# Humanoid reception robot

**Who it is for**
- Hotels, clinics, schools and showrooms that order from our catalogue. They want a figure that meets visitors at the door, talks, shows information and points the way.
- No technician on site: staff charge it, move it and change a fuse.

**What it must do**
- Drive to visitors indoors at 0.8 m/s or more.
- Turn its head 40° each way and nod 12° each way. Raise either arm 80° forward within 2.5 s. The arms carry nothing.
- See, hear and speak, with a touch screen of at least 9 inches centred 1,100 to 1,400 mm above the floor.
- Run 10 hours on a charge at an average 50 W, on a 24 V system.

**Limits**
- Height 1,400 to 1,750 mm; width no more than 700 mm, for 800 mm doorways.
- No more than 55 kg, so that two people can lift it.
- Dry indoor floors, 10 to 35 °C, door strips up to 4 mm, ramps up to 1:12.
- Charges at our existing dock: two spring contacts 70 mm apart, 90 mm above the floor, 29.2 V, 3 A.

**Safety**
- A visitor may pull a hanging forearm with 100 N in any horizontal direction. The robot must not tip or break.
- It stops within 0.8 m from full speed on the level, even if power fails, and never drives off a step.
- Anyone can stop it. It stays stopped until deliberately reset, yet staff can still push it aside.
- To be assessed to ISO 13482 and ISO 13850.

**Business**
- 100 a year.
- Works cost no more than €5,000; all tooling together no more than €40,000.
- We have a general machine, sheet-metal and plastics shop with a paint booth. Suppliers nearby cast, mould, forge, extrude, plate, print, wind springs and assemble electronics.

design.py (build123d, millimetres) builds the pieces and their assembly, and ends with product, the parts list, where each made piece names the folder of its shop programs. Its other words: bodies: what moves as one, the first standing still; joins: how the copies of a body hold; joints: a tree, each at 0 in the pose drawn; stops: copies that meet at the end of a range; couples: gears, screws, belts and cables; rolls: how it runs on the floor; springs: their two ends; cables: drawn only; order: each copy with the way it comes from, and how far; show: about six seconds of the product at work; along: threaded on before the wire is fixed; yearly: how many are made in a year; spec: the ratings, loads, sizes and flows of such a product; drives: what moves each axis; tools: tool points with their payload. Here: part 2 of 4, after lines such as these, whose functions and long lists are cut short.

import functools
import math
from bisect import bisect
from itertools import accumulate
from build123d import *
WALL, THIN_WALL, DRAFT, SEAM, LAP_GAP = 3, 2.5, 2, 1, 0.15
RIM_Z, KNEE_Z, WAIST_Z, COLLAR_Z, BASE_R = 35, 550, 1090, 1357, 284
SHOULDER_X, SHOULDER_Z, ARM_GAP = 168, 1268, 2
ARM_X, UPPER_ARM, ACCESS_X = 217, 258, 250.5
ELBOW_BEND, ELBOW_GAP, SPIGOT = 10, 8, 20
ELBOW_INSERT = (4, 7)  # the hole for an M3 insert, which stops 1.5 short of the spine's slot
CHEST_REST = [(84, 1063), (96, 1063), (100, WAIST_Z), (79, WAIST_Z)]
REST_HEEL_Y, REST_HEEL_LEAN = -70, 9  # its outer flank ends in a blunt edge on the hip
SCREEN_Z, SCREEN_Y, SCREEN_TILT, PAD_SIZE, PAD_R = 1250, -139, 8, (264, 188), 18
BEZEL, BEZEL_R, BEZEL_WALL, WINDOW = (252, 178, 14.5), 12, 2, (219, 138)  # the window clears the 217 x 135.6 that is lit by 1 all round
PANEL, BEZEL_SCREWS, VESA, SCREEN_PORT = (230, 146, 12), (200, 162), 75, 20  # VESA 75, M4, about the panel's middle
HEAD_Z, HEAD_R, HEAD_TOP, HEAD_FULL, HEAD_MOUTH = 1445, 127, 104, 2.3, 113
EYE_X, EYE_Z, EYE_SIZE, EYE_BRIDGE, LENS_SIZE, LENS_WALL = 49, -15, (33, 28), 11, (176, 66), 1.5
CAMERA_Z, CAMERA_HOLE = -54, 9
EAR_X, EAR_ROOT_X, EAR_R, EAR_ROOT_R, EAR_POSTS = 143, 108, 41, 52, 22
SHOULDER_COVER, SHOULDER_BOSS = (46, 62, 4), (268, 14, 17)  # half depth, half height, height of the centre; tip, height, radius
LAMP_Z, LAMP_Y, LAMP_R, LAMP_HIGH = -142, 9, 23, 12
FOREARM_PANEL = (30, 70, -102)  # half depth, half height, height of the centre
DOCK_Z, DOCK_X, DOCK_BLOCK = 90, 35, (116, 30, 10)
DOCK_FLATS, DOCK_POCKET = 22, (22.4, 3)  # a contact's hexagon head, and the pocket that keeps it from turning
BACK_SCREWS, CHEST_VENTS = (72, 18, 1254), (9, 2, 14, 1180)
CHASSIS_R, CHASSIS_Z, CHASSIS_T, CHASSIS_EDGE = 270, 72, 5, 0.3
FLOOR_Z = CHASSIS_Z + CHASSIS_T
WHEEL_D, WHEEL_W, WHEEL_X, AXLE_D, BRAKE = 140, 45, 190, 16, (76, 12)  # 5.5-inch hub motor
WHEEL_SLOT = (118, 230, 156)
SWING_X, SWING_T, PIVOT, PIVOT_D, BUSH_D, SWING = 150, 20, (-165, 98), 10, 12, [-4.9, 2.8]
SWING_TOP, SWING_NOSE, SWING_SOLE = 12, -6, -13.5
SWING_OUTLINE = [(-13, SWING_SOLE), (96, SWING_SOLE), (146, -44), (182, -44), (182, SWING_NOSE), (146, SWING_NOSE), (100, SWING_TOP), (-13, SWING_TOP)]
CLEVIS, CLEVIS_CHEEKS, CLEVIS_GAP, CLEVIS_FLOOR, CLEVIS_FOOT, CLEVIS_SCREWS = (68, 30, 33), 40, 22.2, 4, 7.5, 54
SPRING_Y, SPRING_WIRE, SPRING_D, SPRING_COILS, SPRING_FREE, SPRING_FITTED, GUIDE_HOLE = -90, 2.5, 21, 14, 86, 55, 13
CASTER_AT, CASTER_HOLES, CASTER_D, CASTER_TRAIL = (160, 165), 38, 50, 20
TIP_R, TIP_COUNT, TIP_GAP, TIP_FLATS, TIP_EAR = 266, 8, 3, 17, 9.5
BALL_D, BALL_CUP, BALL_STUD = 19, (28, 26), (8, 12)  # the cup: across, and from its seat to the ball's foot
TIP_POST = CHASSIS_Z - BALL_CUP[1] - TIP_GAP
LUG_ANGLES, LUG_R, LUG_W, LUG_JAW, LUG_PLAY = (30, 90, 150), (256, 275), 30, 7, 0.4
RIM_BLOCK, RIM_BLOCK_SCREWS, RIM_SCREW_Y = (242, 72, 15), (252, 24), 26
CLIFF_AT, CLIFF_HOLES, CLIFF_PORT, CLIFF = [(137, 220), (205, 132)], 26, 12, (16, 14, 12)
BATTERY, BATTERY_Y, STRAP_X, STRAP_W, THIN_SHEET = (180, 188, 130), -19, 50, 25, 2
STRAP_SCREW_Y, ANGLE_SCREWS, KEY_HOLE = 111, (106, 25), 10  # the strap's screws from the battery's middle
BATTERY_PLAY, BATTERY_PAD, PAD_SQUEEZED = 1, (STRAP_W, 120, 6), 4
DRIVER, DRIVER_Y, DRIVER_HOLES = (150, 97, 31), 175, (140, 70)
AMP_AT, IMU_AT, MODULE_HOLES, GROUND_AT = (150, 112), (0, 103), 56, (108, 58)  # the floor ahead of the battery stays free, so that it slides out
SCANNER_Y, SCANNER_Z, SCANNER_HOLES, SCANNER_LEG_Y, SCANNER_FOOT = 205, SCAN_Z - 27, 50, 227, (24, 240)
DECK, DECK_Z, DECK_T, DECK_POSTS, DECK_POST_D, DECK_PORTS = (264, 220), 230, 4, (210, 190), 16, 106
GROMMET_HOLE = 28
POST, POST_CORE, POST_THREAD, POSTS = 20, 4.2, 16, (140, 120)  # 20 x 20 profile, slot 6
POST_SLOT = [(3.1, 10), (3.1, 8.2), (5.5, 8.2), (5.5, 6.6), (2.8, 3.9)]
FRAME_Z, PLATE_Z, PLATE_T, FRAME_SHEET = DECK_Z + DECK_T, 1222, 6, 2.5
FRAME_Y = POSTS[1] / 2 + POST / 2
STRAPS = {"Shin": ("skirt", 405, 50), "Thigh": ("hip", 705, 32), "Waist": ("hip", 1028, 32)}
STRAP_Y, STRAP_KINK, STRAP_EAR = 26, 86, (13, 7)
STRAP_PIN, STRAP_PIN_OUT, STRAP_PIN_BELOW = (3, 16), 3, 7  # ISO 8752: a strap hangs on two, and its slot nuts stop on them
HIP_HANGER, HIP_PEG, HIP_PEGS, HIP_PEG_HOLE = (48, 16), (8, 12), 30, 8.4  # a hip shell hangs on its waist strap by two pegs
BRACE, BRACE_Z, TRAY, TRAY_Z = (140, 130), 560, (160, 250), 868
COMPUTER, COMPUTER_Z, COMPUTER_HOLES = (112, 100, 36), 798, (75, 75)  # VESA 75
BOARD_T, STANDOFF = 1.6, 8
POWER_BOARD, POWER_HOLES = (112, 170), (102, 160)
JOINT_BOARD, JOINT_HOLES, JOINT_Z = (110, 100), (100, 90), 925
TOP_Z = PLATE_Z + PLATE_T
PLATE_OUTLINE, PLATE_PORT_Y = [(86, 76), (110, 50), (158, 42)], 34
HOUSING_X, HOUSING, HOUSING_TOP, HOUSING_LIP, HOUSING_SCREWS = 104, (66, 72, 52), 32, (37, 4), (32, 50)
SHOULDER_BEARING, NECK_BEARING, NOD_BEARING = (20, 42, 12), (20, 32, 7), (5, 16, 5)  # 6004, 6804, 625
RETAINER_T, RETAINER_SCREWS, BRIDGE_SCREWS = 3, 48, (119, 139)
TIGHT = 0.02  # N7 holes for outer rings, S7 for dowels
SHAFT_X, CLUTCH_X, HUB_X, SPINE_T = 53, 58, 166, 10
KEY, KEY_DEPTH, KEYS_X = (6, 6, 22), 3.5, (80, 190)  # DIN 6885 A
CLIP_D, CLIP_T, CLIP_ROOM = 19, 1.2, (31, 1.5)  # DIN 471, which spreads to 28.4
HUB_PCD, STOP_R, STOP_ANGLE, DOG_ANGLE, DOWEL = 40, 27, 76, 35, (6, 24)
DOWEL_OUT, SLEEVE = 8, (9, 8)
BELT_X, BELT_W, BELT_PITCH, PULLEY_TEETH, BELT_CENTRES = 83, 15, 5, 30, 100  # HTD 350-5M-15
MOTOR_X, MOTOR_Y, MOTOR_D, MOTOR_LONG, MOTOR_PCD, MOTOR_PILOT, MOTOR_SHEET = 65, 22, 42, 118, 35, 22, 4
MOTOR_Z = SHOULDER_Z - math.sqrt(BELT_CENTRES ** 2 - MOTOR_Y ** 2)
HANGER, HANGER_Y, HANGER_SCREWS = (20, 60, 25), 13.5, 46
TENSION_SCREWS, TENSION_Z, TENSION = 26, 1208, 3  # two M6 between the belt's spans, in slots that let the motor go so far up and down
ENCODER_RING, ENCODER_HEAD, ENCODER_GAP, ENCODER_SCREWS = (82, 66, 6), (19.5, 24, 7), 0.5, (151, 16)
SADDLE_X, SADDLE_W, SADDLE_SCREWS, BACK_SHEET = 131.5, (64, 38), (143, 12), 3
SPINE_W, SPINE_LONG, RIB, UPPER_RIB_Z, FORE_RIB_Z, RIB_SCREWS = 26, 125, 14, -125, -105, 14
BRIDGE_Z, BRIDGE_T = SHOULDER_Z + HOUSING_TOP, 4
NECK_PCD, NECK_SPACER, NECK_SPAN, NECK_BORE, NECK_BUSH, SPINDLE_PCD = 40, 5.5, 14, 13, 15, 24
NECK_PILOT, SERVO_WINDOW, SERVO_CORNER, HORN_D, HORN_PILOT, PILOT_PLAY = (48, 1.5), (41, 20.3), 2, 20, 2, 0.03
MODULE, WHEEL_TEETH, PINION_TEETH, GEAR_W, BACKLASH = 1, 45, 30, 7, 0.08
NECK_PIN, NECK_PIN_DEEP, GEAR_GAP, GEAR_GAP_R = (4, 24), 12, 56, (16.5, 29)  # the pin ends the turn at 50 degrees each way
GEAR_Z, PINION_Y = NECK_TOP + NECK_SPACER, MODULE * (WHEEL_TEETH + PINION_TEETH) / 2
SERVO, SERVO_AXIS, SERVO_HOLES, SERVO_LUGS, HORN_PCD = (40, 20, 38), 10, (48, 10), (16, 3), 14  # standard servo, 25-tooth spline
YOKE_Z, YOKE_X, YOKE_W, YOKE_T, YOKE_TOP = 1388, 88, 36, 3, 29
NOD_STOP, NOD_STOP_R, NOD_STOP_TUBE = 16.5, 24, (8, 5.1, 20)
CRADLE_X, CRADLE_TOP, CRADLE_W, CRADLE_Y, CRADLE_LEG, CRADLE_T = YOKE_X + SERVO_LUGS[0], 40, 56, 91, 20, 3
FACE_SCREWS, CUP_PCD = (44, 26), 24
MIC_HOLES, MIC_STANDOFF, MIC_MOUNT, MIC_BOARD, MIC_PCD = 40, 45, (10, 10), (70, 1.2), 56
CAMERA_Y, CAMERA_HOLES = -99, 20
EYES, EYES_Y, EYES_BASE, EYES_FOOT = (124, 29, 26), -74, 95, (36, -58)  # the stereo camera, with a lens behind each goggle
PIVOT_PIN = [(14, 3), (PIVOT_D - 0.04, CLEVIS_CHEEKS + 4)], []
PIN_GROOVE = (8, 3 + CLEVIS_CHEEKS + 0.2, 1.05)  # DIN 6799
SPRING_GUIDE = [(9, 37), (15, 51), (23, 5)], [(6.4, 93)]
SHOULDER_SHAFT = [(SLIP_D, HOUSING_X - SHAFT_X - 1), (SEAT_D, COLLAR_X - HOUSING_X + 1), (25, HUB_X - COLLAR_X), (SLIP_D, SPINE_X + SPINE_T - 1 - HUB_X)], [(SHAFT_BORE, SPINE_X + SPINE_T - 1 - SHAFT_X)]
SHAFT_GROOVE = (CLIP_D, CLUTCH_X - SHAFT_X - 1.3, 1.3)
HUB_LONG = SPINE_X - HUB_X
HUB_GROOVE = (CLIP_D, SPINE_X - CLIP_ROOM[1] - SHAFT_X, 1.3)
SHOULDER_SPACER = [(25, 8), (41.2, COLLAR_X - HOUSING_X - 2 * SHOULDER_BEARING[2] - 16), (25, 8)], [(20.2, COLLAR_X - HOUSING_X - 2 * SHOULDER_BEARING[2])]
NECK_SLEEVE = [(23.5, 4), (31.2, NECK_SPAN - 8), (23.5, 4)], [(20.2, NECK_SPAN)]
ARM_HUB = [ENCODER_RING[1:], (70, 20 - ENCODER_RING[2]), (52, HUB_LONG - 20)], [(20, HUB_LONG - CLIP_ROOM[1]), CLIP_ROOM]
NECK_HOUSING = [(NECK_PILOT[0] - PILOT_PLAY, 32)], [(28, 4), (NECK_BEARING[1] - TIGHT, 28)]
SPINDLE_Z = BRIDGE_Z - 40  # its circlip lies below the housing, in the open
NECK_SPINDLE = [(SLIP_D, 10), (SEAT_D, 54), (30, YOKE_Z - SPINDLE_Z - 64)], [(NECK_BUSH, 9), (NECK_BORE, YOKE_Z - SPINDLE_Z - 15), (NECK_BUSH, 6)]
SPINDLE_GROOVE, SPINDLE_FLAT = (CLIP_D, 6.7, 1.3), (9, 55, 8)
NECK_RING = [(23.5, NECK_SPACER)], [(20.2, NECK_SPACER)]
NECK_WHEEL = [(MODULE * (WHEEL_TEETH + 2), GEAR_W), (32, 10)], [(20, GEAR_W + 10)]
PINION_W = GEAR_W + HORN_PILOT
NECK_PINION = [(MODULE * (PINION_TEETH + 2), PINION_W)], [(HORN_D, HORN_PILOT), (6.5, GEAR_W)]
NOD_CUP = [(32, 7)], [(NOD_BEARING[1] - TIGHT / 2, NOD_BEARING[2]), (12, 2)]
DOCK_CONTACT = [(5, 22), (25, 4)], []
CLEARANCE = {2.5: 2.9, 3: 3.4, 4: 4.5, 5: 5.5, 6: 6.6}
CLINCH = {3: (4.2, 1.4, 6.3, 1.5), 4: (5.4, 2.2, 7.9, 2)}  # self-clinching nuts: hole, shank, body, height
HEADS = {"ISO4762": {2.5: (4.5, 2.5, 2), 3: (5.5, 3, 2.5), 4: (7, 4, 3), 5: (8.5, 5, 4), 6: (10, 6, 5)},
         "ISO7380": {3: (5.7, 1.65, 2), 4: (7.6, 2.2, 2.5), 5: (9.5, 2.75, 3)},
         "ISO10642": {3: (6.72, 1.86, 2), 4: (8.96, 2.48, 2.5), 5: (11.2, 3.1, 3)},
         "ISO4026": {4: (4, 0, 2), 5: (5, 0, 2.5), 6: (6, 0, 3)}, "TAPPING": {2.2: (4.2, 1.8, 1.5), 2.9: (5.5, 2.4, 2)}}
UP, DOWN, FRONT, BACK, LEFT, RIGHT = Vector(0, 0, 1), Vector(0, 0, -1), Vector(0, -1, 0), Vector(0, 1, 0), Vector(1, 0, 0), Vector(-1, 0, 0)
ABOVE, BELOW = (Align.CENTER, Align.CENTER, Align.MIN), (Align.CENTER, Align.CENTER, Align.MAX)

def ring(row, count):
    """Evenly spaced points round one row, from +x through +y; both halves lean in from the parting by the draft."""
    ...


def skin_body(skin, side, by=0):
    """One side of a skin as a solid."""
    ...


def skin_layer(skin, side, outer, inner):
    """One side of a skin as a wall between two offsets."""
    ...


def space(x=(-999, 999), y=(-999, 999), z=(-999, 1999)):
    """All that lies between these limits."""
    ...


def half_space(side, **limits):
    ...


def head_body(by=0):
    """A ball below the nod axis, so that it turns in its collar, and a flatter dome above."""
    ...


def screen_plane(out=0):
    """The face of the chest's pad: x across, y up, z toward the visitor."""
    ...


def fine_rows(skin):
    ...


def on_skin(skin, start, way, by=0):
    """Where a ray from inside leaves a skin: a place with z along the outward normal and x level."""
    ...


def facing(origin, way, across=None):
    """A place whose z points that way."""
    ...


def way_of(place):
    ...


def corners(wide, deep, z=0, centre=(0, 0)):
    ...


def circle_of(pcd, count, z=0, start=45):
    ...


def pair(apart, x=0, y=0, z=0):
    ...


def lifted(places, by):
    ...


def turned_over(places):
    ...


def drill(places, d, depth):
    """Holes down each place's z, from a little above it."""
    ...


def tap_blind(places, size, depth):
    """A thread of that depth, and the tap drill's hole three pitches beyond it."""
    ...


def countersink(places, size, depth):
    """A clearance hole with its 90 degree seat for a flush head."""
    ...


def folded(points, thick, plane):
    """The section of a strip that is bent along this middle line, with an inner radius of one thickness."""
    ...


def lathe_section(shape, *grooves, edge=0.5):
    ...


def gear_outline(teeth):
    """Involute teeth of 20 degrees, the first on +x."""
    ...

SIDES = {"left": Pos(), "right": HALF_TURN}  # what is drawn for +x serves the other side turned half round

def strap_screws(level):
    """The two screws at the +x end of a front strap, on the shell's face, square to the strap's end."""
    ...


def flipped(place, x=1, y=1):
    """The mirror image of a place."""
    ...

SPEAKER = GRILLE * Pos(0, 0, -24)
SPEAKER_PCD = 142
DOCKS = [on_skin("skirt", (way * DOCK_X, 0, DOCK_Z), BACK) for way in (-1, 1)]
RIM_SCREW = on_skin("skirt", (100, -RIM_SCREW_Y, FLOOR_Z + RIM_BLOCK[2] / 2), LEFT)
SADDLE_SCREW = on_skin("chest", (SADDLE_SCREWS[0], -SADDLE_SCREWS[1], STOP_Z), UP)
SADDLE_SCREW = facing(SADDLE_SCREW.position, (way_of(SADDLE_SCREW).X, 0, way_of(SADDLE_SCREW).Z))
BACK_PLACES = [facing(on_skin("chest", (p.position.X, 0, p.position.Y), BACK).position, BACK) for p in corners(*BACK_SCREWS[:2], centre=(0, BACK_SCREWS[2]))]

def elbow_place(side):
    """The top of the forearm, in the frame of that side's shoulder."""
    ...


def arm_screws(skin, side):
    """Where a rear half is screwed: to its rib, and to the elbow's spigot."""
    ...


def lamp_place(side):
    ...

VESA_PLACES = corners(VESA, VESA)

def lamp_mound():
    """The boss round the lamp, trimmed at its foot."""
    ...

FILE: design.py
def lamp_boss(side):
    """The long raised panel on the forearm's outer side, with the lamp's boss near its lower end."""
    deep, high, centre = FOREARM_PANEL
    here = lamp_place(side).inverse()
    with BuildPart() as boss:
        add(here * skin_body("fore", "left", LAP_GAP + THIN_WALL))
        with BuildSketch(Plane(here * Plane.YZ.offset(20).location)):
            with Locations((0, centre)):
                Ellipse(deep, high)
        extrude(amount=60, mode=Mode.INTERSECT)
        add(lamp_mound())
        add(here * skin_body("fore", "left", LAP_GAP), mode=Mode.SUBTRACT)
        drill([Pos(0, 0, LAMP_HIGH)], 8.2, 2 * LAMP_HIGH)
    return boss.part


def make_left_lamp_boss():
    return lamp_boss("left")


def make_right_lamp_boss():
    return lamp_boss("right")


def chest_rest(way):
    """The tapered block under the chest's edge."""
    with BuildPart() as rest:
        add(skin_layer("hip", "front", 9, LAP_GAP))
        with BuildSketch(Plane.XZ) as outline:
            Polygon(*[(way * x, z) for x, z in CHEST_REST][::way], align=None)
            fillet(outline.vertices().group_by(Axis.Y)[0], 3)
        extrude(amount=BASE_R, mode=Mode.INTERSECT)
        split(bisect_by=Plane((0, REST_HEEL_Y, WAIST_Z), LEFT, FRONT.rotate(Axis.X, -REST_HEEL_LEAN)))
    return rest.part


def make_left_chest_rest():
    return chest_rest(1)


def make_right_chest_rest():
    return chest_rest(-1)


def make_neck_collar():
    """One half for each chest shell: lines the opening and follows the head's ball, 2 away."""
    seat = COLLAR_Z + LAP_GAP - HEAD_Z
    with BuildPart() as collar:
        Sphere(HEAD_R + 3.6)
        add(space(z=(seat - 12, seat)), mode=Mode.INTERSECT)
        with Locations((0, 0, seat)):
            Cone(107, 104, 2, align=ABOVE)
        Sphere(HEAD_R + 2, mode=Mode.SUBTRACT)
        add(half_space("front"), mode=Mode.INTERSECT)
    return collar.part


def make_screen_bezel():
    wide, high, deep = BEZEL
    with BuildPart() as bezel:
        with BuildSketch():
            RectangleRounded(wide, high, BEZEL_R)
        extrude(amount=deep)
        fillet(bezel.edges().group_by(Axis.Z)[-1], 3)
        with BuildSketch():
            RectangleRounded(wide - 2 * BEZEL_WALL - 1, high - 2 * BEZEL_WALL - 1, BEZEL_R - BEZEL_WALL)
        extrude(amount=deep - BEZEL_WALL, mode=Mode.SUBTRACT)
        with Locations((0, 0, deep)):
            Box(*WINDOW, 3 * BEZEL_WALL, mode=Mode.SUBTRACT)
        with Locations(*corners(*BEZEL_SCREWS)):
            Cylinder(3.5, deep - 1, align=ABOVE)
        drill(turned_over(corners(*BEZEL_SCREWS)), 2.3, deep - 3)
    return bezel.part


def make_skirt_lug():
    """A fork that slides over the chassis plate's edge; about the centre of the skirt's curve, on top of the plate."""
    (tip, root), under, lead = LUG_R, -CHASSIS_T - LUG_PLAY, 2
    with BuildPart() as lug:
        with Locations((0, 0, under - LUG_JAW)):
            Cylinder(BASE_R - WALL - LAP_GAP, 2 * LUG_JAW - under, align=ABOVE)
        add(space((tip, BASE_R), (-LUG_W / 2, LUG_W / 2)), mode=Mode.INTERSECT)
        with BuildSketch(Plane.XZ):
            Polygon((tip, under - lead), (tip + 2 * lead, under), (root, under), (root, 0), (tip + 2 * lead, 0), (tip, lead), align=None)
        extrude(amount=LUG_W, both=True, mode=Mode.SUBTRACT)
    return lug.part


RIM_SEATS = [Pos(0, 0, -FLOOR_Z) * flipped(RIM_SCREW, 1, y) * Pos(0, 0, -WALL - LAP_GAP - 0.1) for y in (1, -1)]


def rim_block_screws(z):
    return [Pos(RIM_BLOCK_SCREWS[0], way * RIM_BLOCK_SCREWS[1] / 2, z) for way in (-1, 1)]


def make_rim_block():
    """Stands on the chassis behind the skirt's seam, and takes one screw from outside through each half."""
    inner, wide, high = RIM_BLOCK
    with BuildPart() as block:
        add(space((inner, BASE_R), (-wide / 2, wide / 2), (0, high)))
        add(Pos(0, 0, -FLOOR_Z) * skin_body("skirt", "left", -WALL - LAP_GAP), mode=Mode.INTERSECT)
        drill(rim_block_screws(high), CLEARANCE[5], high)
        drill(RIM_SEATS, 5, 11)  # M4 inserts
    return block.part


HIP_PEG_PLACES = [facing((p.position.X, -FRAME_Y - FRAME_SHEET, 0), BACK) for p in pair(HIP_PEGS)]  # on the waist strap's outer face


def make_hip_hanger():
    """Its pegs enter the waist strap and carry the shell while its screws are put in; about the middle of the strap's height."""
    (wide, high), (d, long), gap = HIP_HANGER, HIP_PEG, 0.5
    with BuildPart() as hanger:
        add(space((-wide / 2, wide / 2), (-BASE_R, -FRAME_Y - FRAME_SHEET - gap), (-high / 2, high / 2)))
        add(Pos(0, 0, -STRAPS["Waist"][1]) * skin_body("hip", "front", -WALL - LAP_GAP), mode=Mode.INTERSECT)
        with Locations(*lifted(HIP_PEG_PLACES, -gap)):
            Cylinder(d / 2, long + gap, align=ABOVE)
        chamfer(hanger.edges().group_by(Axis.Y)[-1], 2)
    return hanger.part


def make_speaker_ring():
    with BuildPart() as ring_:
        Cylinder(67, 40, align=ABOVE)
        with Locations(*circle_of(SPEAKER_PCD, 4)):
            Cylinder(5, 40, align=ABOVE)
        Cylinder(64, 40, align=ABOVE, mode=Mode.SUBTRACT)
        add(SPEAKER.inverse() * skin_body("skirt", "front", -WALL - LAP_GAP), mode=Mode.INTERSECT)
        drill(turned_over(circle_of(SPEAKER_PCD, 4)), 2.3, 8.5)
    return ring_.part


def make_dock_block():
    wide, high, thick = DOCK_BLOCK
    with BuildPart() as block:
        add(skin_layer("skirt", "rear", thick, LAP_GAP))
        with BuildSketch(Plane.XZ):
            with Locations((0, DOCK_Z)):
                SlotOverall(wide, high)
        extrude(amount=-2 * BASE_R, mode=Mode.INTERSECT)
        with BuildSketch(*lifted(DOCKS, thick - DOCK_POCKET[1])):
            RegularPolygon(DOCK_POCKET[0] / 2, 6, major_radius=False)
        extrude(amount=thick, mode=Mode.SUBTRACT)
        drill([p * Pos(0, 0, thick) for p in DOCKS], CLEARANCE[5], 2 * thick)
    return block.part


def arm_rib(skin, z, x):
    """Spans the arm from front to rear beside the spine; either end takes the rear half's insert."""
    with BuildPart() as rib:
        add(space((x + SPINE_T / 2, x + SPINE_T / 2 + RIB), z=(z - RIB / 2, z + RIB / 2)))
        add(skin_body(skin, "left", -THIN_WALL - LAP_GAP), mode=Mode.INTERSECT)
        drill([facing((x + SPINE_T / 2 + RIB, way * RIB_SCREWS / 2, z), LEFT) for way in (-1, 1)], CLEARANCE[4], 2 * RIB)
        drill([arm_screws(skin, side)[0] * Pos(0, 0, -THIN_WALL) for side in SIDES], 4, 10)
    return rib.part


def make_upper_arm_rib():
    return arm_rib("upper", UPPER_RIB_Z, ARM_X)


def make_forearm_rib():
    return arm_rib("fore", FORE_RIB_Z, 0)


def make_elbow():
    """The wedge between upper arm and forearm, with a spigot into each; about the upper arm's lower end."""
    fore = Pos(-ARM_X, 0, UPPER_ARM) * elbow_place("left")

    def section(skin, z, inset, place):
        row = min(fine_rows(skin), key=lambda r: abs(r[0] - z))
        return place * Face(Wire([Edge.make_spline(ring((0, row[1] - inset, row[2] - inset, row[3], 0, 0), 24), periodic=True)]))

    inset = THIN_WALL + LAP_GAP + 0.1
    with BuildPart() as elbow:
        loft([section("upper", -UPPER_ARM, 0, Pos(0, 0, -SEAM / 2)), section("fore", 0, 0, fore * Pos(0, 0, SEAM / 2))], ruled=True)
        extrude(section("upper", -UPPER_ARM, inset, Pos(0, 0, -1)), SPIGOT + 1, dir=UP)
        loft([section("fore", z, inset + 0.1, fore * Pos(0, 0, z)) for z in (1, -SPIGOT / 2, -SPIGOT)])
        with Locations(fore):
            Box(SPINE_T + 0.4, SPINE_W + 9, 4 * SPIGOT, mode=Mode.SUBTRACT)
        drill([Pos(-ARM_X, 0, UPPER_ARM) * arm_screws("upper", "left")[1] * Pos(0, 0, -THIN_WALL), fore * arm_screws("fore", "left")[1] * Pos(0, 0, -THIN_WALL)], *ELBOW_INSERT)
    return elbow.part


FACE_PLACES = [facing((way * FACE_SCREWS[0] / 2, -CRADLE_Y - CRADLE_T, FACE_SCREWS[1]), BACK) for way in (-1, 1)]
CAMERA = facing((0, CAMERA_Y, CAMERA_Z), FRONT)


def make_face_lug():
    wide, z = FACE_SCREWS
    with BuildPart() as lug:
        add(space((-wide / 2 - 6, wide / 2 + 6), (-HEAD_R, -CRADLE_Y - CRADLE_T), (z - 6, z + 7)))
        add(head_body(-THIN_WALL - LAP_GAP), mode=Mode.INTERSECT)
        drill(FACE_PLACES, 4, 9)  # M3 inserts
    return lug.part


def make_camera_holder():
    with BuildPart() as holder:
        add(space((-CAMERA_HOLES / 2 - 5, CAMERA_HOLES / 2 + 5), (-9, EYE_Z - LENS_SIZE[1] / 2 - CAMERA_Z - 0.3), (0, 30)))
        add(CAMERA.inverse() * head_body(-THIN_WALL - LAP_GAP), mode=Mode.INTERSECT)
        drill([Pos(0, 0, 30)], 8.4, 31)
        drill(turned_over([Pos(way * CAMERA_HOLES / 2, 0) for way in (-1, 1)]), 1.7, 6.5)
    return holder.part


# ---------------------------------------------------------------- plates and bent sheet

def caster_places(z):
    return corners(2 * CASTER_AT[0], 2 * CASTER_AT[1], z)


def caster_screws(z):
    return [p * q for p in caster_places(z) for q in corners(CASTER_HOLES, CASTER_HOLES)]


def cliff_places(z):
    """Each with its flange along the plate's edge."""
    return [facing(p.position, UP, UP.cross(p.position)) for x, y in CLIFF_AT for p in corners(2 * x, 2 * y, z)]


def tip_places(z):
    """Between the skirt's lugs, each with y outward."""
    return [p * Rot(0, 0, -90) for p in circle_of(2 * TIP_R, TIP_COUNT, z, start=180 / TIP_COUNT)]


def lug_places(z):
    """Each at the centre of the skirt's curve, with x square to the skirt."""
    spots = [on_skin("skirt", (0, 0, FLOOR_Z), LEFT.rotate(Axis.Z, angle + turn)) for turn in (180, 0) for angle in LUG_ANGLES]
    return [Plane((p * Pos(0, z - FLOOR_Z, -BASE_R)).position, way_of(p), UP).location for p in spots]


def chassis_blank():
    inner, outer, long = WHEEL_SLOT
    with BuildPart() as plate:
        with BuildSketch(Plane.XY.offset(-CHASSIS_T)) as outline:
            Circle(CHASSIS_R)
            with Locations(*tip_places(0)):
                Circle(TIP_EAR)
            fillet([v for v in outline.vertices() if abs(v.Y) > 1 and abs(math.hypot(v.X, v.Y) - CHASSIS_R) < 0.01], 5)
            with Locations(*pair(inner + outer)):
                RectangleRounded(outer - inner, long, 8, mode=Mode.SUBTRACT)
        extrude(amount=CHASSIS_T)
        for size, places in ((5, caster_screws(0) + corners(2 * STRAP_X, 2 * STRAP_SCREW_Y, centre=(0, BATTERY_Y)) + corners(*(2 * v for v in ANGLE_SCREWS)) + [side * p for side in SIDES.values() for p in rim_block_screws(0)]),
                             (6, pair(2 * SWING_X, y=SPRING_Y) + [p * q for p in pair(2 * SWING_X, y=PIVOT[0]) for q in pair(CLEVIS_SCREWS)]),
                             (4, corners(*DRIVER_HOLES, centre=(0, DRIVER_Y)) + [Pos(*GROUND_AT)] + pair(SCANNER_FOOT[0], y=SCANNER_FOOT[1])),
                             (3, pair(MODULE_HOLES, *AMP_AT) + pair(MODULE_HOLES, *IMU_AT) + [p * q for p in cliff_places(0) for q in pair(CLIFF_HOLES)]),
                             (CLEARANCE[6], corners(*DECK_POSTS)), (CLIFF_PORT, cliff_places(0))):
            drill(places, size, CHASSIS_T)
        countersink(tip_places(0), 5, CHASSIS_T)
    return plate.part


def make_chassis_plate():
    """A hand reaches its underside below the skirt, so the edges there are broken, but for those under the heads of the deck posts' screws."""
    with BuildPart() as plate:
        add(chassis_blank())
        chamfer([e for e in plate.faces().sort_by(Axis.Z)[0].edges() if round(e.length / math.pi, 1) != CLEARANCE[6]], CHASSIS_EDGE)
    return plate.part


def make_scanner_bracket():
    """Holds the scanner over the wheel driver, level with the slot in the back of the skirt."""
    t, high = THIN_SHEET, SCANNER_Z - FLOOR_Z
    with BuildPart() as bracket:
        extrude(folded([(SCANNER_Y - 20, high - t / 2), (SCANNER_LEG_Y, high - t / 2), (SCANNER_LEG_Y, t / 2), (SCANNER_FOOT[1] + 7, t / 2)], t, Plane.YZ), SCANNER_HOLES / 2 + 6, both=True)
        drill(pair(SCANNER_FOOT[0], y=SCANNER_FOOT[1], z=t), CLEARANCE[4], t)
        drill(pair(SCANNER_HOLES, y=SCANNER_Y, z=high), 3, t)
    return bracket.part


POWER_SUPPORTS, JOINT_SUPPORTS = [*corners(*POWER_HOLES), Pos()], corners(*JOINT_HOLES)


def make_deck():
    with BuildPart() as deck:
        with BuildSketch(Plane.XY.offset(-DECK_T)):
            RectangleRounded(*DECK, 15)
        extrude(amount=DECK_T)
        drill(corners(*DECK_POSTS), CLEARANCE[6], DECK_T)
        drill(corners(*POSTS), CLEARANCE[5], DECK_T)
        drill(POWER_SUPPORTS, 3, DECK_T)
        drill(pair(2 * DECK_PORTS), GROMMET_HOLE, DECK_T)
        drill(pair(2 * STRAP_X, y=BATTERY_Y + STRAP_SCREW_Y), KEY_HOLE, DECK_T)  # a driver reaches the battery straps' rear screws; the front ones lie ahead of the deck
    return deck.part


def make_battery_strap():
    y, z, t = BATTERY[1] / 2 + THIN_SHEET / 2 + BATTERY_PLAY, BATTERY[2] + PAD_SQUEEZED + THIN_SHEET / 2, THIN_SHEET
    end = STRAP_SCREW_Y + 9
    with BuildPart() as strap:
        extrude(folded([(-end, t / 2), (-y, t / 2), (-y, z), (y, z), (y, t / 2), (end, t / 2)], t, Plane.YZ), STRAP_W / 2, both=True)
        drill([Pos(0, way * STRAP_SCREW_Y, t) for way in (-1, 1)], CLEARANCE[5], t)
    return strap.part


def make_battery_angle():
    x, t = BATTERY[0] / 2 + THIN_SHEET / 2 + BATTERY_PLAY, THIN_SHEET
    with BuildPart() as angle:
        extrude(folded([(x, 40), (x, t / 2), (ANGLE_SCREWS[0] + 8, t / 2)], t, Plane.XZ), ANGLE_SCREWS[1] + 10, both=True)
        drill([Pos(ANGLE_SCREWS[0], way * ANGLE_SCREWS[1], t) for way in (-1, 1)], CLEARANCE[5], t)
    return angle.part


def strap_face(level):
    """The outer face of a strap's +x end, just inside the shell."""
    a, b = strap_screws(level)
    inner = min((a, b), key=lambda p: p.position.dot(way_of(a)))
    return facing((inner.position.X, inner.position.Y, 0), way_of(a)) * Pos(0, 0, -WALL - 0.45)


def strap_nuts(level):
    """On the inner faces of both ends, about the middle of the strap's height: two for the side cover, and one for a hip shell."""
    skin, _, apart = STRAPS[level]
    places = [strap_face(level) * Pos(0, way * apart / 2, -FRAME_SHEET) for way in ((-1, 0, 1) if skin == "hip" else (-1, 1))]
    return turned_over(places + [flipped(p, x=-1) for p in places])


def shell_strap(level):
    """Braces two posts and reaches out to both sides of a shell; about the middle of its height."""
    apart = STRAPS[level][2]
    face, t, y = strap_face(level), FRAME_SHEET, -FRAME_Y - FRAME_SHEET / 2
    end = [(face * Pos(along, 0, -t / 2)).position for along in (-STRAP_EAR[0], STRAP_EAR[1])]
    half = [(STRAP_KINK, y), *((p.X, p.Y) for p in end)]
    with BuildPart() as strap:
        extrude(folded([(-x, y) for x, y in half[::-1]] + half, t, Plane.XY), apart / 2 + 8, both=True)
        drill(strap_nuts(level), CLINCH[4][0], t)
        drill([facing((way * POSTS[0] / 2, -FRAME_Y - t, 0), FRONT) for way in (-1, 1)], CLEARANCE[5], t)
        with BuildSketch(Plane.XZ.offset(FRAME_Y - 1)):  # for cable ties, and for the posts' pins
            with GridLocations(30, 0, 3, 1):
                SlotOverall(14, 5, rotation=90)
            with Locations(*pair(POSTS[0], y=-STRAP_PIN_BELOW)):
                SlotOverall(STRAP_PIN[0] + 1.5, STRAP_PIN[0] + 0.2)
        extrude(amount=2 * t, mode=Mode.SUBTRACT)
        if level == "Waist":
            drill(turned_over(HIP_PEG_PLACES), HIP_PEG_HOLE, t)
    return strap.part


def make_shin_strap():
    return shell_strap("Shin")


def make_thigh_strap():
    return shell_strap("Thigh")


def make_waist_strap():
    return shell_strap("Waist")


def make_side_brace():
    with BuildPart() as brace:
        with BuildSketch():
            RectangleRounded(*BRACE, 6)
            RectangleRounded(BRACE[0] - 60, BRACE[1] - 60, 12, mode=Mode.SUBTRACT)
        extrude(amount=FRAME_SHEET)
        drill(corners(POSTS[1], BRACE[1] - 24, FRAME_SHEET), CLEARANCE[5], FRAME_SHEET)
    return brace.part


def make_board_tray():
    with BuildPart() as tray:
        with BuildSketch(Plane.XY.offset(-FRAME_SHEET)):
            RectangleRounded(*TRAY, 6)
        extrude(amount=FRAME_SHEET)
        drill(corners(POSTS[0], TRAY[1] - 70), CLEARANCE[5], FRAME_SHEET)
        drill(corners(*COMPUTER_HOLES, centre=(0, COMPUTER_Z - TRAY_Z)), CLEARANCE[4], FRAME_SHEET)
        drill(corners(*JOINT_HOLES, centre=(0, JOINT_Z - TRAY_Z)), CLINCH[3][0], FRAME_SHEET)
    return tray.part


BRACKET_SCREWS = (40, 64)  # across, and from the middle: the feet of the screen and back brackets
SCREEN_BRACKET, SCREEN_FOOT = (VESA + 20, VESA + 18), 56


def housing_screws(z):
    return corners(*HOUSING_SCREWS, z, (HOUSING_X + HOUSING[2] / 2, 0))


def hanger_screws(z):
    return [Pos(MOTOR_X - HANGER[0] / 2, HANGER_Y + way * HANGER_SCREWS / 2, z) for way in (-1, 1)]


def make_shoulder_plate():
    quarter = PLATE_OUTLINE + [(x, -y) for x, y in PLATE_OUTLINE[::-1]]
    with BuildPart() as plate:
        with BuildSketch(Plane.XY.offset(-PLATE_T)) as outline:
            Polygon(*(quarter + [(-x, -y) for x, y in quarter])[::-1], align=None)
            fillet(outline.vertices(), 8)
            with Locations(*(side * Pos(BELT_X, 7) for side in SIDES.values())):
                RectangleRounded(BELT_W + 6, 66, 4, mode=Mode.SUBTRACT)
        extrude(amount=PLATE_T)
        drill(corners(*POSTS) + [side * p for side in SIDES.values() for p in housing_screws(0) + hanger_screws(0)], CLEARANCE[5], PLATE_T)
        drill(corners(BRACKET_SCREWS[0], 2 * BRACKET_SCREWS[1]), 5, PLATE_T)
        drill([Pos(0, way * PLATE_PORT_Y) for way in (-1, 1)], GROMMET_HOLE, PLATE_T)
    return plate.part


MOTOR = facing((MOTOR_X, MOTOR_Y, MOTOR_Z), LEFT)
TENSION_PLACES = [facing((MOTOR_X, HANGER_Y + way * TENSION_SCREWS / 2, TENSION_Z), LEFT) for way in (-1, 1)]


def make_motor_bracket():
    """About the motor's face. It goes up to take the belt, and down to tighten it; its two screws are reached above the pulley."""
    slots = [Pos((MOTOR.inverse() * p).position) for p in TENSION_PLACES]
    low, high = Vector(slots[0].position.X - 10, -24), Vector(24, PLATE_Z - MOTOR_Z - TENSION - 0.5)
    with BuildPart() as bracket:
        with BuildSketch():
            with Locations((low + high) / 2):
                RectangleRounded((high - low).X, (high - low).Y, 4)
            with Locations(*slots):
                SlotCenterToCenter(2 * TENSION, CLEARANCE[6], rotation=90, mode=Mode.SUBTRACT)
        extrude(amount=MOTOR_SHEET)
        drill([Pos(0, 0, MOTOR_SHEET)], MOTOR_PILOT + 0.2, MOTOR_SHEET)
        drill(circle_of(MOTOR_PCD, 4, MOTOR_SHEET), CLEARANCE[4], MOTOR_SHEET)
    return bracket.part


def make_bearing_retainer():
    with BuildPart() as retainer:
        with BuildSketch(Plane.XY.offset(-RETAINER_T)):
            RectangleRounded(RETAINER_SCREWS + 13, RETAINER_SCREWS + 13, 6)
            Circle(HOUSING_LIP[0] / 2, mode=Mode.SUBTRACT)
        extrude(amount=RETAINER_T)
        drill(corners(RETAINER_SCREWS, RETAINER_SCREWS), CLEARANCE[4], RETAINER_T)
    return retainer.part


def servo_screws(z=0):
    return corners(*SERVO_HOLES, z, (SERVO[0] / 2 - SERVO_AXIS, 0))


def bridge_screws(z):
    return corners(BRIDGE_SCREWS[1] - BRIDGE_SCREWS[0], HOUSING_SCREWS[1], z, (sum(BRIDGE_SCREWS) / 2, 0))


def servo_window():
    """The servo's case is screwed down against the long side next to the gear, and clears the other; it is eased round the horn."""
    with BuildSketch() as window:
        with Locations((SERVO[0] / 2 - SERVO_AXIS, PINION_Y - SERVO[1] / 2)):
            RectangleRounded(*SERVO_WINDOW, SERVO_CORNER, align=(Align.CENTER, Align.MIN))
        with Locations((0, PINION_Y)):
            Circle(HORN_D / 2 + 0.4)
    return window.sketch


def make_neck_bridge():
    end, half = BRIDGE_SCREWS[1] + 6, HOUSING[0] / 2
    with BuildPart() as bridge:
        with BuildSketch(Plane.XY.offset(-BRIDGE_T)) as outline:
            Polygon((-end, -half), (end, -half), (end, half), (66, half), (46, 56), (-26, 56), (-46, half), (-end, half), align=None)
            fillet(outline.vertices(), 6)
            add(servo_window(), mode=Mode.SUBTRACT)
        extrude(amount=BRIDGE_T)
        drill(turned_over([Pos(0, 0, -BRIDGE_T)]), *NECK_PILOT)
        drill([Pos()], NECK_HOUSING[1][0][0], BRIDGE_T)
        drill(circle_of(NECK_PCD, 4), CLEARANCE[3], BRIDGE_T)
        drill([Pos(0, -NECK_PCD / 2)], NECK_PIN[0] + 0.2, BRIDGE_T)
        drill([Pos(0, PINION_Y) * p for p in servo_screws()], 3, BRIDGE_T)
        drill([side * p for side in SIDES.values() for p in bridge_screws(0)], CLEARANCE[4], BRIDGE_T)
    return bridge.part


def make_screen_bracket():
    """A plate behind the pad, with its foot bent out from between the lower screws; about the middle of the shoulder plate's top."""
    t, behind = THIN_SHEET, Pos(0, 0, -TOP_Z) * screen_plane(-WALL).location
    middle = (behind * Pos(0, 0, -t / 2)).position
    knee = middle.Y - (middle.Z - t / 2) * math.tan(math.radians(SCREEN_TILT))
    bend = 1.5 * t * math.tan(math.radians(45 + SCREEN_TILT / 2)) - (middle.Z - t / 2) / math.cos(math.radians(SCREEN_TILT))  # where it starts on the plate
    with BuildPart() as bracket:
        with BuildSketch(behind):
            RectangleRounded(*SCREEN_BRACKET, 4)
            with Locations((0, bend)):
                Rectangle(SCREEN_FOOT + 2 * t, VESA, align=(Align.CENTER, Align.MAX), mode=Mode.SUBTRACT)
            with Locations(*pair(SCREEN_FOOT + t, y=bend)):
                SlotCenterToCenter(t, t, rotation=90, mode=Mode.SUBTRACT)
        extrude(amount=-t)
        extrude(folded([(middle.Y, middle.Z), (knee, t / 2), (9 - BRACKET_SCREWS[1], t / 2)], t, Plane.YZ), SCREEN_FOOT / 2, both=True)
        drill([behind * p for p in VESA_PLACES], CLEARANCE[4], t)
        drill([behind], SCREEN_PORT + 4, t)
        drill(pair(BRACKET_SCREWS[0], y=-BRACKET_SCREWS[1], z=t), CLEARANCE[5], t)
    return bracket.part


BACK_FACE = min(p.position.Y for p in BACK_PLACES) - WALL - 0.6
BACK_NUTS = [facing((p.position.X, BACK_FACE - BACK_SHEET, p.position.Z - TOP_Z), FRONT) for p in BACK_PLACES]

def make_back_bracket():
    t, y = BACK_SHEET, BACK_FACE
    with BuildPart() as bracket:
        extrude(folded([(BRACKET_SCREWS[1] - 9, t / 2), (y - t / 2, t / 2), (y - t / 2, BACK_SCREWS[2] + BACK_SCREWS[1] / 2 + 7 - TOP_Z)], t, Plane.YZ), BACK_SCREWS[0] / 2 + 8, both=True)
        drill(BACK_NUTS, CLINCH[4][0], t)
        drill(pair(BRACKET_SCREWS[0], y=BRACKET_SCREWS[1], z=t), CLEARANCE[5], t)
    return bracket.part


BRIDGE_TOP = BRIDGE_Z + BRIDGE_T
SADDLE_FACES = [Pos(0, 0, -BRIDGE_TOP) * flipped(SADDLE_SCREW, 1, y) * Pos(0, 0, -WALL - 0.35) for y in (1, -1)]
SADDLE_NUTS = turned_over([p * Pos(0, 0, -THIN_SHEET) for p in SADDLE_FACES])


def make_chest_saddle():
    """Stands on the neck bridge under the seam of the chest, and ties both shells to the frame; about the middle of the bridge's top."""
    t, (foot, top) = THIN_SHEET, SADDLE_W
    middle, along = (SADDLE_FACES[0] * Pos(0, 0, -t / 2)).position, BACK.cross(way_of(SADDLE_FACES[0]))
    knee, tip = middle + along * (SADDLE_X - middle.X) / along.X, middle + along * 7
    with BuildPart() as saddle:
        extrude(folded([(BRIDGE_SCREWS[0] - 7, t / 2), (SADDLE_X, t / 2), (knee.X, knee.Z), (tip.X, tip.Z)], t, Plane.XZ), foot / 2, both=True)
        with BuildSketch(Plane.YZ):
            half = [(foot / 2, 0), (foot / 2, 14), (top / 2, knee.Z - 14), (top / 2, knee.Z + t)]
            Polygon(*half, *((-y, z) for y, z in half[::-1]), align=None)
        extrude(amount=SHOULDER_X, mode=Mode.INTERSECT)
        drill(bridge_screws(t)[:2], CLEARANCE[4], t)
        drill(SADDLE_FACES, CLINCH[3][0], t)
    return saddle.part


def spine_places():
    """The two ribs, on the spine's middle plane: x runs back, y up."""
    bend = Pos(0, -UPPER_ARM) * Rot(0, 0, -ELBOW_BEND)
    return Pos(0, UPPER_RIB_Z), bend * Pos(0, FORE_RIB_Z - ELBOW_GAP), bend


def make_arm_spine():
    upper, fore, bend = spine_places()
    with BuildPart() as spine:
        with BuildSketch() as outline:
            Circle(ARM_HUB[0][-1][0] / 2 + 2)
            with Locations((0, -UPPER_ARM / 2)):
                SlotCenterToCenter(UPPER_ARM, SPINE_W, rotation=90)
            with Locations(bend * Pos(0, -SPINE_LONG / 2)):
                SlotCenterToCenter(SPINE_LONG, SPINE_W, rotation=90)
            fillet([v for v in outline.vertices() if -40 < v.Y < -10], 20)
        extrude(amount=SPINE_T / 2, both=True)
        face = Pos(0, 0, SPINE_T / 2)
        drill([face], 20.2, SPINE_T)
        drill([face * p for p in circle_of(HUB_PCD, 4)], CLEARANCE[5], SPINE_T)
        drill([face * rib * p for rib in (upper, fore) for p in pair(RIB_SCREWS)], 4, SPINE_T)
        drill([face * Pos(0, SHOULDER_BOSS[1])], 3, SPINE_T)
    return spine.part


NOD_SERVO = facing((CRADLE_X, 0, HEAD_Z), LEFT, DOWN)


def make_neck_yoke():
    t, x, axis = YOKE_T, YOKE_X - YOKE_T / 2, HEAD_Z - YOKE_Z
    cheek = Pos(0, 0, -YOKE_Z) * NOD_SERVO * Pos(0, 0, -SERVO_LUGS[0])
    with BuildPart() as yoke:
        extrude(folded([(-x, axis + YOKE_TOP), (-x, t / 2), (x, t / 2), (x, axis + YOKE_TOP)], t, Plane.XZ), YOKE_W / 2, both=True)
        with Locations(cheek * Pos(SERVO[0] / 2 - SERVO_AXIS, 0)):
            Box(SERVO[0] + 1, SERVO[1] + 1, 3 * t, mode=Mode.SUBTRACT)
        drill([cheek * p for p in servo_screws()], 3, t)
        drill([facing((-YOKE_X, 0, axis), RIGHT)], 5.1, t)
        with BuildSketch(Plane.YZ.offset(-YOKE_X)):  # the nod's stop runs in this notch
            with Locations((0, axis + YOKE_TOP)):
                RectangleRounded(2 * NOD_STOP_R * math.sin(math.radians(NOD_STOP)) + NOD_STOP_TUBE[0], 2 * (YOKE_TOP - NOD_STOP_R) + NOD_STOP_TUBE[0] + 4, 2)
        extrude(amount=t, mode=Mode.SUBTRACT)
        drill([Pos(0, 0, t)], NECK_BUSH, t)
        drill(circle_of(SPINDLE_PCD, 4, t), CLEARANCE[3], t)
    return yoke.part


def make_head_cradle():
    """A cross with four legs, about the nod axis: horn, bearing, face and back."""
    t = CRADLE_T
    x, y, z = CRADLE_X + t / 2, CRADLE_Y + t / 2, CRADLE_TOP - t / 2
    horn, cup = (facing((way.X * (CRADLE_X + t), 0, 0), way) for way in (LEFT, RIGHT))
    with BuildPart() as cradle:
        extrude(folded([(-x, -CRADLE_LEG), (-x, z), (x, z), (x, -CRADLE_LEG)], t, Plane.XZ), CRADLE_W / 2, both=True)
        extrude(folded([(-y, FACE_SCREWS[1] - 8), (-y, z), (0, z)], t, Plane.YZ), CRADLE_W / 2, both=True)
        extrude(folded([(0, z), (y, z), (y, -8)], t, Plane.YZ), 10, both=True)
        drill([horn * p for p in circle_of(HORN_PCD, 4)] + [p * Pos(0, 0, t) for p in FACE_PLACES], CLEARANCE[3], t)
        drill([horn], 6.5, t)
        drill([cup], NOD_CUP[1][1][0], t)
        drill([cup * Pos(0, NOD_STOP_R)], NOD_STOP_TUBE[1], t)
        drill([cup * p for p in circle_of(CUP_PCD, 4)] + [leg * p for leg in (horn, cup) for p in pair(2 * EAR_POSTS)], 3, t)
        drill([facing((0, CRADLE_Y + t, 0), BACK), *pair(MIC_HOLES, z=CRADLE_TOP), *pair(EYES_FOOT[0], y=EYES_FOOT[1], z=CRADLE_TOP)], 3, t)
        drill([Pos(0, 0, CRADLE_TOP)], NECK_BUSH, t)
    return cradle.part


EYES_PLACE = facing((0, EYES_Y, EYE_Z), FRONT)


def make_eye_bracket():
    """Hangs the stereo camera under the cradle; about the nod axis."""
    t, top = THIN_SHEET, CRADLE_TOP - CRADLE_T
    with BuildPart() as bracket:
        extrude(folded([(EYES_Y + t / 2, EYE_Z - 10), (EYES_Y + t / 2, top - t / 2), (EYES_FOOT[1] + 7, top - t / 2)], t, Plane.YZ), EYES_BASE / 2 + 7, both=True)
        drill([EYES_PLACE * p for p in pair(EYES_BASE)], CLEARANCE[4], t)
        drill([EYES_PLACE], 12, t)  # for the camera's plug
        drill([EYES_PLACE * p for p in pair(FACE_SCREWS[0], y=FACE_SCREWS[1] - EYE_Z)], 7, t)  # for the face's screws and their driver
        drill(pair(EYES_FOOT[0], y=EYES_FOOT[1], z=top), CLEARANCE[3], t)
    return bracket.part


# ---------------------------------------------------------------- sawn, milled and turned pieces

def post_outline():
    side = [(POST / 2, POST / 2 - 1), (POST / 2 - 1, POST / 2), *POST_SLOT, *((-x, y) for x, y in POST_SLOT[::-1])]
    return [tuple(round(c, 3) for c in tuple(Vector(p).rotate(Axis.Z, turn))[:2]) for turn in (0, 90, 180, 270) for p in side]


POST_PINS = [facing((0, -POST_SLOT[-1][1], z - STRAP_PIN_BELOW - FRAME_Z), FRONT) for _, z, _ in STRAPS.values()]  # through the core, on the floor of a slot


def make_frame_post():
    long = PLATE_Z - FRAME_Z
    with BuildPart() as post:
        with BuildSketch():
            Polygon(*post_outline(), align=None)
            Circle(POST_CORE / 2, mode=Mode.SUBTRACT)
        extrude(amount=long)
        drill([Pos(0, 0, long), Rot(180, 0, 0)], 5, POST_THREAD)
        drill(POST_PINS, STRAP_PIN[0], POST / 2)
    return post.part


def make_deck_post():
    long = DECK_Z - FLOOR_Z
    with BuildPart() as post:
        Cylinder(DECK_POST_D / 2, long, align=ABOVE)
        tap_blind([Pos(0, 0, long), Rot(180, 0, 0)], 6, 15)
    return post.part


def make_ball_caster_post():
    """About its top, which lies under the chassis plate; a flat faces the skirt."""
    with BuildPart() as post:
        with BuildSketch():
            RegularPolygon(TIP_FLATS / 2, 6, major_radius=False)
        extrude(amount=-TIP_POST)
        tap_blind([Pos()], 5, 14)
        tap_blind(turned_over([Pos(0, 0, -TIP_POST)]), BALL_STUD[0], BALL_STUD[1] + 3)
    return post.part


def make_motor_hanger():
    """About the middle of its top, which lies under the shoulder plate."""
    here = Pos(HANGER[0] / 2 - MOTOR_X, -HANGER_Y, -PLATE_Z)
    with BuildPart() as hanger:
        Box(*HANGER, align=BELOW)
        tap_blind([here * p for p in hanger_screws(PLATE_Z)], 5, 12)
        drill([here * p for p in TENSION_PLACES], 6, HANGER[0])
    return hanger.part


AXLE = (-PIVOT[0], WHEEL_D / 2 - PIVOT[1])  # from the pivot


def swing_outline():
    with BuildSketch() as outline:
        Polygon(*SWING_OUTLINE, align=None)
        fillet(outline.vertices(), 10)
    return outline.sketch


def lead_in(builder, d, size=0.5):
    """Chamfers the mouths of the holes of that diameter."""
    chamfer([e for e in builder.edges().filter_by(GeomType.CIRCLE) if abs(e.radius - d / 2) < 0.01], size)


def make_swing_arm():
    with BuildPart() as arm:
        extrude(swing_outline(), SWING_T / 2, both=True)
        for spot, d in (((0, 0), BUSH_D), (AXLE, AXLE_D)):
            drill([Pos(*spot, SWING_T / 2)], d, SWING_T)
            lead_in(arm, d)
        drill([facing((SPRING_Y - PIVOT[0], SWING_TOP, 0), BACK)], GUIDE_HOLE, SWING_TOP - SWING_SOLE)
        drill([facing((AXLE[0], SWING_NOSE, 0), BACK)], 6, SWING_NOSE - AXLE[1])
    return arm.part


def make_pivot_clevis():
    wide, deep, high = CLEVIS
    with BuildPart() as clevis:
        Box(wide, deep, CLEVIS_FOOT, align=ABOVE)
        Box(CLEVIS_CHEEKS, deep, high, align=ABOVE)
        with Locations((0, 0, CLEVIS_FLOOR)):
            Box(CLEVIS_GAP, deep, high, align=ABOVE, mode=Mode.SUBTRACT)
        drill(pair(CLEVIS_SCREWS, z=CLEVIS_FOOT), CLEARANCE[6], CLEVIS_FOOT)
        drill([facing((CLEVIS_CHEEKS / 2, 0, PIVOT[1] - FLOOR_Z), LEFT)], PIVOT_D, CLEVIS_CHEEKS)
    return clevis.part


HOUSING_PLACE = facing((HOUSING_X, 0, SHOULDER_Z), LEFT)


def stop_places(z, angle=STOP_ANGLE):
    return [Rot(0, 0, way * angle) * Pos(0, STOP_R, z) for way in (1, -1)]


def encoder_screws(z):
    return [Pos(ENCODER_SCREWS[0], way * ENCODER_SCREWS[1] / 2, z) for way in (-1, 1)]


def make_shoulder_housing():
    """Along z from its inner face, about the shoulder axis; y is up."""
    wide, high, long = HOUSING
    here = HOUSING_PLACE.inverse()
    with BuildPart() as housing:
        with Locations((0, HOUSING_TOP - high / 2)):
            Box(wide, high, long, align=ABOVE)
        fillet(housing.edges().filter_by(Axis.Z), 3)
        drill([Rot(180, 0, 0)], SHOULDER_BEARING[1] - TIGHT, long - HOUSING_LIP[1])
        chamfer(housing.edges().filter_by(GeomType.CIRCLE).filter_by(lambda e: e.radius > 20).sort_by(Axis.Z)[0], 0.5)
        drill([Rot(180, 0, 0)], HOUSING_LIP[0], long)
        tap_blind(turned_over(corners(RETAINER_SCREWS, RETAINER_SCREWS)), 4, 9)
        tap_blind([here * p for p in turned_over(housing_screws(TOP_Z))], 5, 9)
        tap_blind([here * p for p in bridge_screws(BRIDGE_Z)], 4, 9)
        tap_blind([here * p for p in encoder_screws(BRIDGE_Z)], 3, 7)
        drill(stop_places(long), DOWEL[0] - TIGHT, DOWEL[1] - DOWEL_OUT + 0.5)
    return housing.part


def turned_piece(shape, *grooves, edge=0.5):
    with BuildPart() as piece:
        revolve(lathe_section(shape, *grooves, edge=edge), Axis.Z)
    return piece.part


def make_pivot_pin():
    return turned_piece(PIVOT_PIN, PIN_GROOVE)


def make_spring_guide():
    return turned_piece(SPRING_GUIDE, edge=0.2)


def make_shoulder_spacer():
    return turned_piece(SHOULDER_SPACER)


def make_neck_spacer():
    return turned_piece(NECK_RING)


def make_neck_sleeve():
    return turned_piece(NECK_SLEEVE)


def make_dock_contact():
    with BuildPart() as contact:
        revolve(lathe_section(DOCK_CONTACT), Axis.Z)
        with BuildSketch():
            RegularPolygon(DOCK_FLATS / 2, 6, major_radius=False)
        extrude(amount=sum(long for _, long in DOCK_CONTACT[0]), mode=Mode.INTERSECT)
    return contact.part


def key_places():
    """The floors of the two key seats, under the shoulder shaft."""
    return [facing((0, KEY_DEPTH - 10, x - SHAFT_X), FRONT, UP) for x in KEYS_X]


def make_shoulder_shaft():
    with BuildPart() as shaft:
        revolve(lathe_section(SHOULDER_SHAFT, SHAFT_GROOVE, HUB_GROOVE), Axis.Z)
        with BuildSketch(*key_places()):
            SlotOverall(KEY[2], KEY[0])
        extrude(amount=KEY[1], mode=Mode.SUBTRACT)
    return shaft.part


HUB_SET_SCREW = facing((0, -ARM_HUB[0][-1][0] / 2, KEYS_X[1] - HUB_X), FRONT)
KEYWAY_TOP = 12.8


def make_arm_hub():
    with BuildPart() as hub:
        revolve(lathe_section(ARM_HUB), Axis.Z)
        add(space((-KEY[0] / 2, KEY[0] / 2), (-KEYWAY_TOP, 0)), mode=Mode.SUBTRACT)
        tap_blind(circle_of(HUB_PCD, 4, HUB_LONG), 5, 12)
        drill(turned_over(stop_places(0, DOG_ANGLE)), DOWEL[0] - TIGHT, DOWEL[1] - DOWEL_OUT + 0.5)
        drill([HUB_SET_SCREW], 5, ARM_HUB[0][-1][0] / 2 - KEYWAY_TOP + 1)
    return hub.part


def make_neck_housing():
    with BuildPart() as housing:
        revolve(lathe_section(NECK_HOUSING), Axis.Z)
        tap_blind(circle_of(NECK_PCD, 4, NECK_HOUSING[0][0][1]), 3, 9)
        drill([Pos(0, -NECK_PCD / 2, NECK_HOUSING[0][0][1])], NECK_PIN[0] - TIGHT, NECK_PIN_DEEP + 0.5)
    return housing.part


def make_neck_spindle():
    flat, start, long = SPINDLE_FLAT
    with BuildPart() as spindle:
        revolve(lathe_section(NECK_SPINDLE, SPINDLE_GROOVE), Axis.Z)
        add(space(y=(-20, -flat), z=(start, start + long)), mode=Mode.SUBTRACT)
        tap_blind(circle_of(SPINDLE_PCD, 4, YOKE_Z - SPINDLE_Z), 3, 9)
    return spindle.part


WHEEL_SET_SCREW = facing((-NECK_WHEEL[0][1][0] / 2, 0, GEAR_W + 5), RIGHT)


def gear_gap():
    """The sector opposite the pinion, in which the stop pin stands."""
    inner, outer = GEAR_GAP_R
    with BuildSketch() as gap:
        Circle(outer)
        Circle(inner, mode=Mode.SUBTRACT)
        Polygon((0, 0), *(Vector(-3 * outer, 0).rotate(Axis.Z, way * GEAR_GAP) for way in (-1, 1)), align=None, mode=Mode.INTERSECT)
        fillet([v for v in gap.vertices() if abs(v.Y) > 1], 3.1)
    return gap.sketch


def make_neck_gear():
    with BuildPart() as gear:
        revolve(lathe_section(NECK_WHEEL, edge=0.3), Axis.Z)
        extrude(gear_outline(WHEEL_TEETH), 3 * GEAR_W, mode=Mode.INTERSECT)
        extrude(gear_gap(), GEAR_W + 0.5, mode=Mode.SUBTRACT)
        drill([WHEEL_SET_SCREW], 4, 8)
    return gear.part


def make_neck_pinion():
    with BuildPart() as pinion:
        revolve(lathe_section(NECK_PINION, edge=0.3), Axis.Z)
        extrude(gear_outline(PINION_TEETH), PINION_W, mode=Mode.INTERSECT)
        drill(circle_of(HORN_PCD, 4, PINION_W), CLEARANCE[3], GEAR_W)
    return pinion.part


def make_nod_bearing_cup():
    with BuildPart() as cup:
        revolve(lathe_section(NOD_CUP, edge=0.3), Axis.Z)
        drill(circle_of(CUP_PCD, 4, NOD_CUP[0][0][1]), CLEARANCE[3], NOD_CUP[0][0][1])
    return cup.part


def tube(outside, bore, long):
    with BuildPart() as piece:
        Cylinder(outside / 2, long, align=ABOVE)
        Cylinder(bore / 2, long, align=ABOVE, mode=Mode.SUBTRACT)
    return piece.part


def make_wheel_spring():
    return tube(SPRING_D, SPRING_D - 2 * SPRING_WIRE, SPRING_FITTED)


def circuit_board(size, supports):
    with BuildPart() as board:
        with BuildSketch():
            RectangleRounded(*size, 3)
        extrude(amount=BOARD_T)
        drill(lifted(supports, BOARD_T), 3.2, BOARD_T)
    return board.part


def make_power_board():
    return circuit_board(POWER_BOARD, POWER_SUPPORTS)


def make_joint_board():
    return circuit_board(JOINT_BOARD, JOINT_SUPPORTS)


# ---------------------------------------------------------------- standard parts

@functools.cache
def screw(name):
    """By its standard's name, such as "ISO4762 M5x12"."""
    kind, size = name.split()
    d, long = map(float, size.lstrip("M").split("x"))
    wide, high, key = HEADS[kind][d]
    r, top = wide / 2, 0 if kind in ("ISO10642", "ISO4026") else high
    tip = [(0, -long), (0.3, -long), (d / 2, 0.8 * d - long)] if kind == "TAPPING" else [(0, -long), (0.38 * d, -long), (d / 2, 0.12 * d - long)]
    with BuildPart() as piece:
        with BuildSketch(Plane.XZ):
            with BuildLine():
                if kind in ("ISO7380", "TAPPING"):
                    Polyline((0.2 * wide, high), (0, high), *tip, (d / 2, 0), (r, 0), (r, 0.2 * high))
                    RadiusArc((r, 0.2 * high), (0.2 * wide, high), -0.6 * wide)
                else:
                    head = {"ISO4762": [(d / 2, 0), (r, 0), (r, 0.9 * high), (r - 0.1 * high, high)], "ISO10642": [(d / 2, -high), (r, 0)], "ISO4026": [(r, 0)]}[kind]
                    Polyline(*tip, *head, (0, top), close=True)
            make_face()
        revolve(axis=Axis.Z)
        with BuildSketch(Plane.XY.offset(top)):
            RegularPolygon(key / 2, 6, major_radius=False)
        extrude(amount=-0.55 * (high or d), mode=Mode.SUBTRACT)
    return piece.part


def nut(d, flats, high, collar=0):
    with BuildPart() as piece:
        with BuildSketch():
            RegularPolygon(flats / 2, 6, major_radius=False)
        extrude(amount=high)
        if collar:
            Cylinder(0.46 * flats, high + collar, align=ABOVE)
        drill([Pos(0, 0, high + collar)], d, high + collar)
    return piece.part


def rounds(*steps, bore=0):
    """Cylinders on one axis: (diameter, from, to)."""
    with BuildPart() as piece:
        for d, start, end in steps:
            with Locations((0, 0, start)):
                Cylinder(d / 2, end - start, align=ABOVE)
        if bore:
            Cylinder(bore / 2, 999, mode=Mode.SUBTRACT)
    return piece.part


def bearing_ring(size, which):
    bore, outside, wide = size
    split = bore + 0.33 * (outside - bore)
    with BuildPart() as ring_:
        revolve(lathe_section(([(split - 0.3, wide)], [(bore, wide)]) if which == "inner" else ([(outside, wide)], [(split + 0.3, wide)]), edge=0.3), Axis.Z)
    return ring_.part


def standoff(long):
    with BuildPart() as piece:
        with BuildSketch():
            RegularPolygon(2.75, 6, major_radius=False)
        extrude(amount=long)
        Cylinder(1.5, 6, align=BELOW)
        drill([Pos(0, 0, long)], 3, 6.5)
    return piece.part


def clip(groove, outside, thick, gap):
    with BuildPart() as piece:
        add(tube(outside, groove, thick))
        add(space((0, outside), (-gap / 2, gap / 2)), mode=Mode.SUBTRACT)
    return piece.part


def make_circlip():
    """DIN 471, with the lugs for the pliers."""
    with BuildPart() as ring_:
        with BuildSketch():
            Circle(11.7)
            with PolarLocations(11.3, 2, -16, 64):
                Circle(2.2)
                Circle(1, mode=Mode.SUBTRACT)
            Circle(CLIP_D / 2, mode=Mode.SUBTRACT)
            with Locations((CLIP_D / 2, 0)):
                Rectangle(10, 2, mode=Mode.SUBTRACT)
        extrude(amount=CLIP_T)
    return ring_.part


def clinch_nut(size):
    hole, shank, body, high = CLINCH[size]
    return rounds((hole, -shank, 0), (body, 0, high), bore=size)


def make_slot_nut():
    """Its sprung ball bears on the slot's floor, so that it stays where it is put."""
    with BuildPart() as piece:
        with BuildSketch(Plane.XZ.offset(5.5)):
            half = [(2.7, -5.8), (5.2, -3.3), (5.2, -1.8), (2.9, -1.8), (2.9, -0.6)]
            Polygon(*half, *((-x, z) for x, z in half[::-1]), align=None)
        extrude(amount=-15)
        with Locations((0, 6.5, POST_SLOT[-1][1] - POST / 2 + 1.5)):
            Sphere(1.5)
        drill([Pos()], 5, 6)
    return piece.part


def parallel_key(size):
    with BuildPart() as key:
        with BuildSketch():
            SlotOverall(size[2] - 0.1, size[0] - 0.02)
        extrude(amount=size[1])
    return key.part


# ---------------------------------------------------------------- bought units, by their outer sizes

HUB_FACE, STATOR = SWING_X + SWING_T / 2, (98, 24)
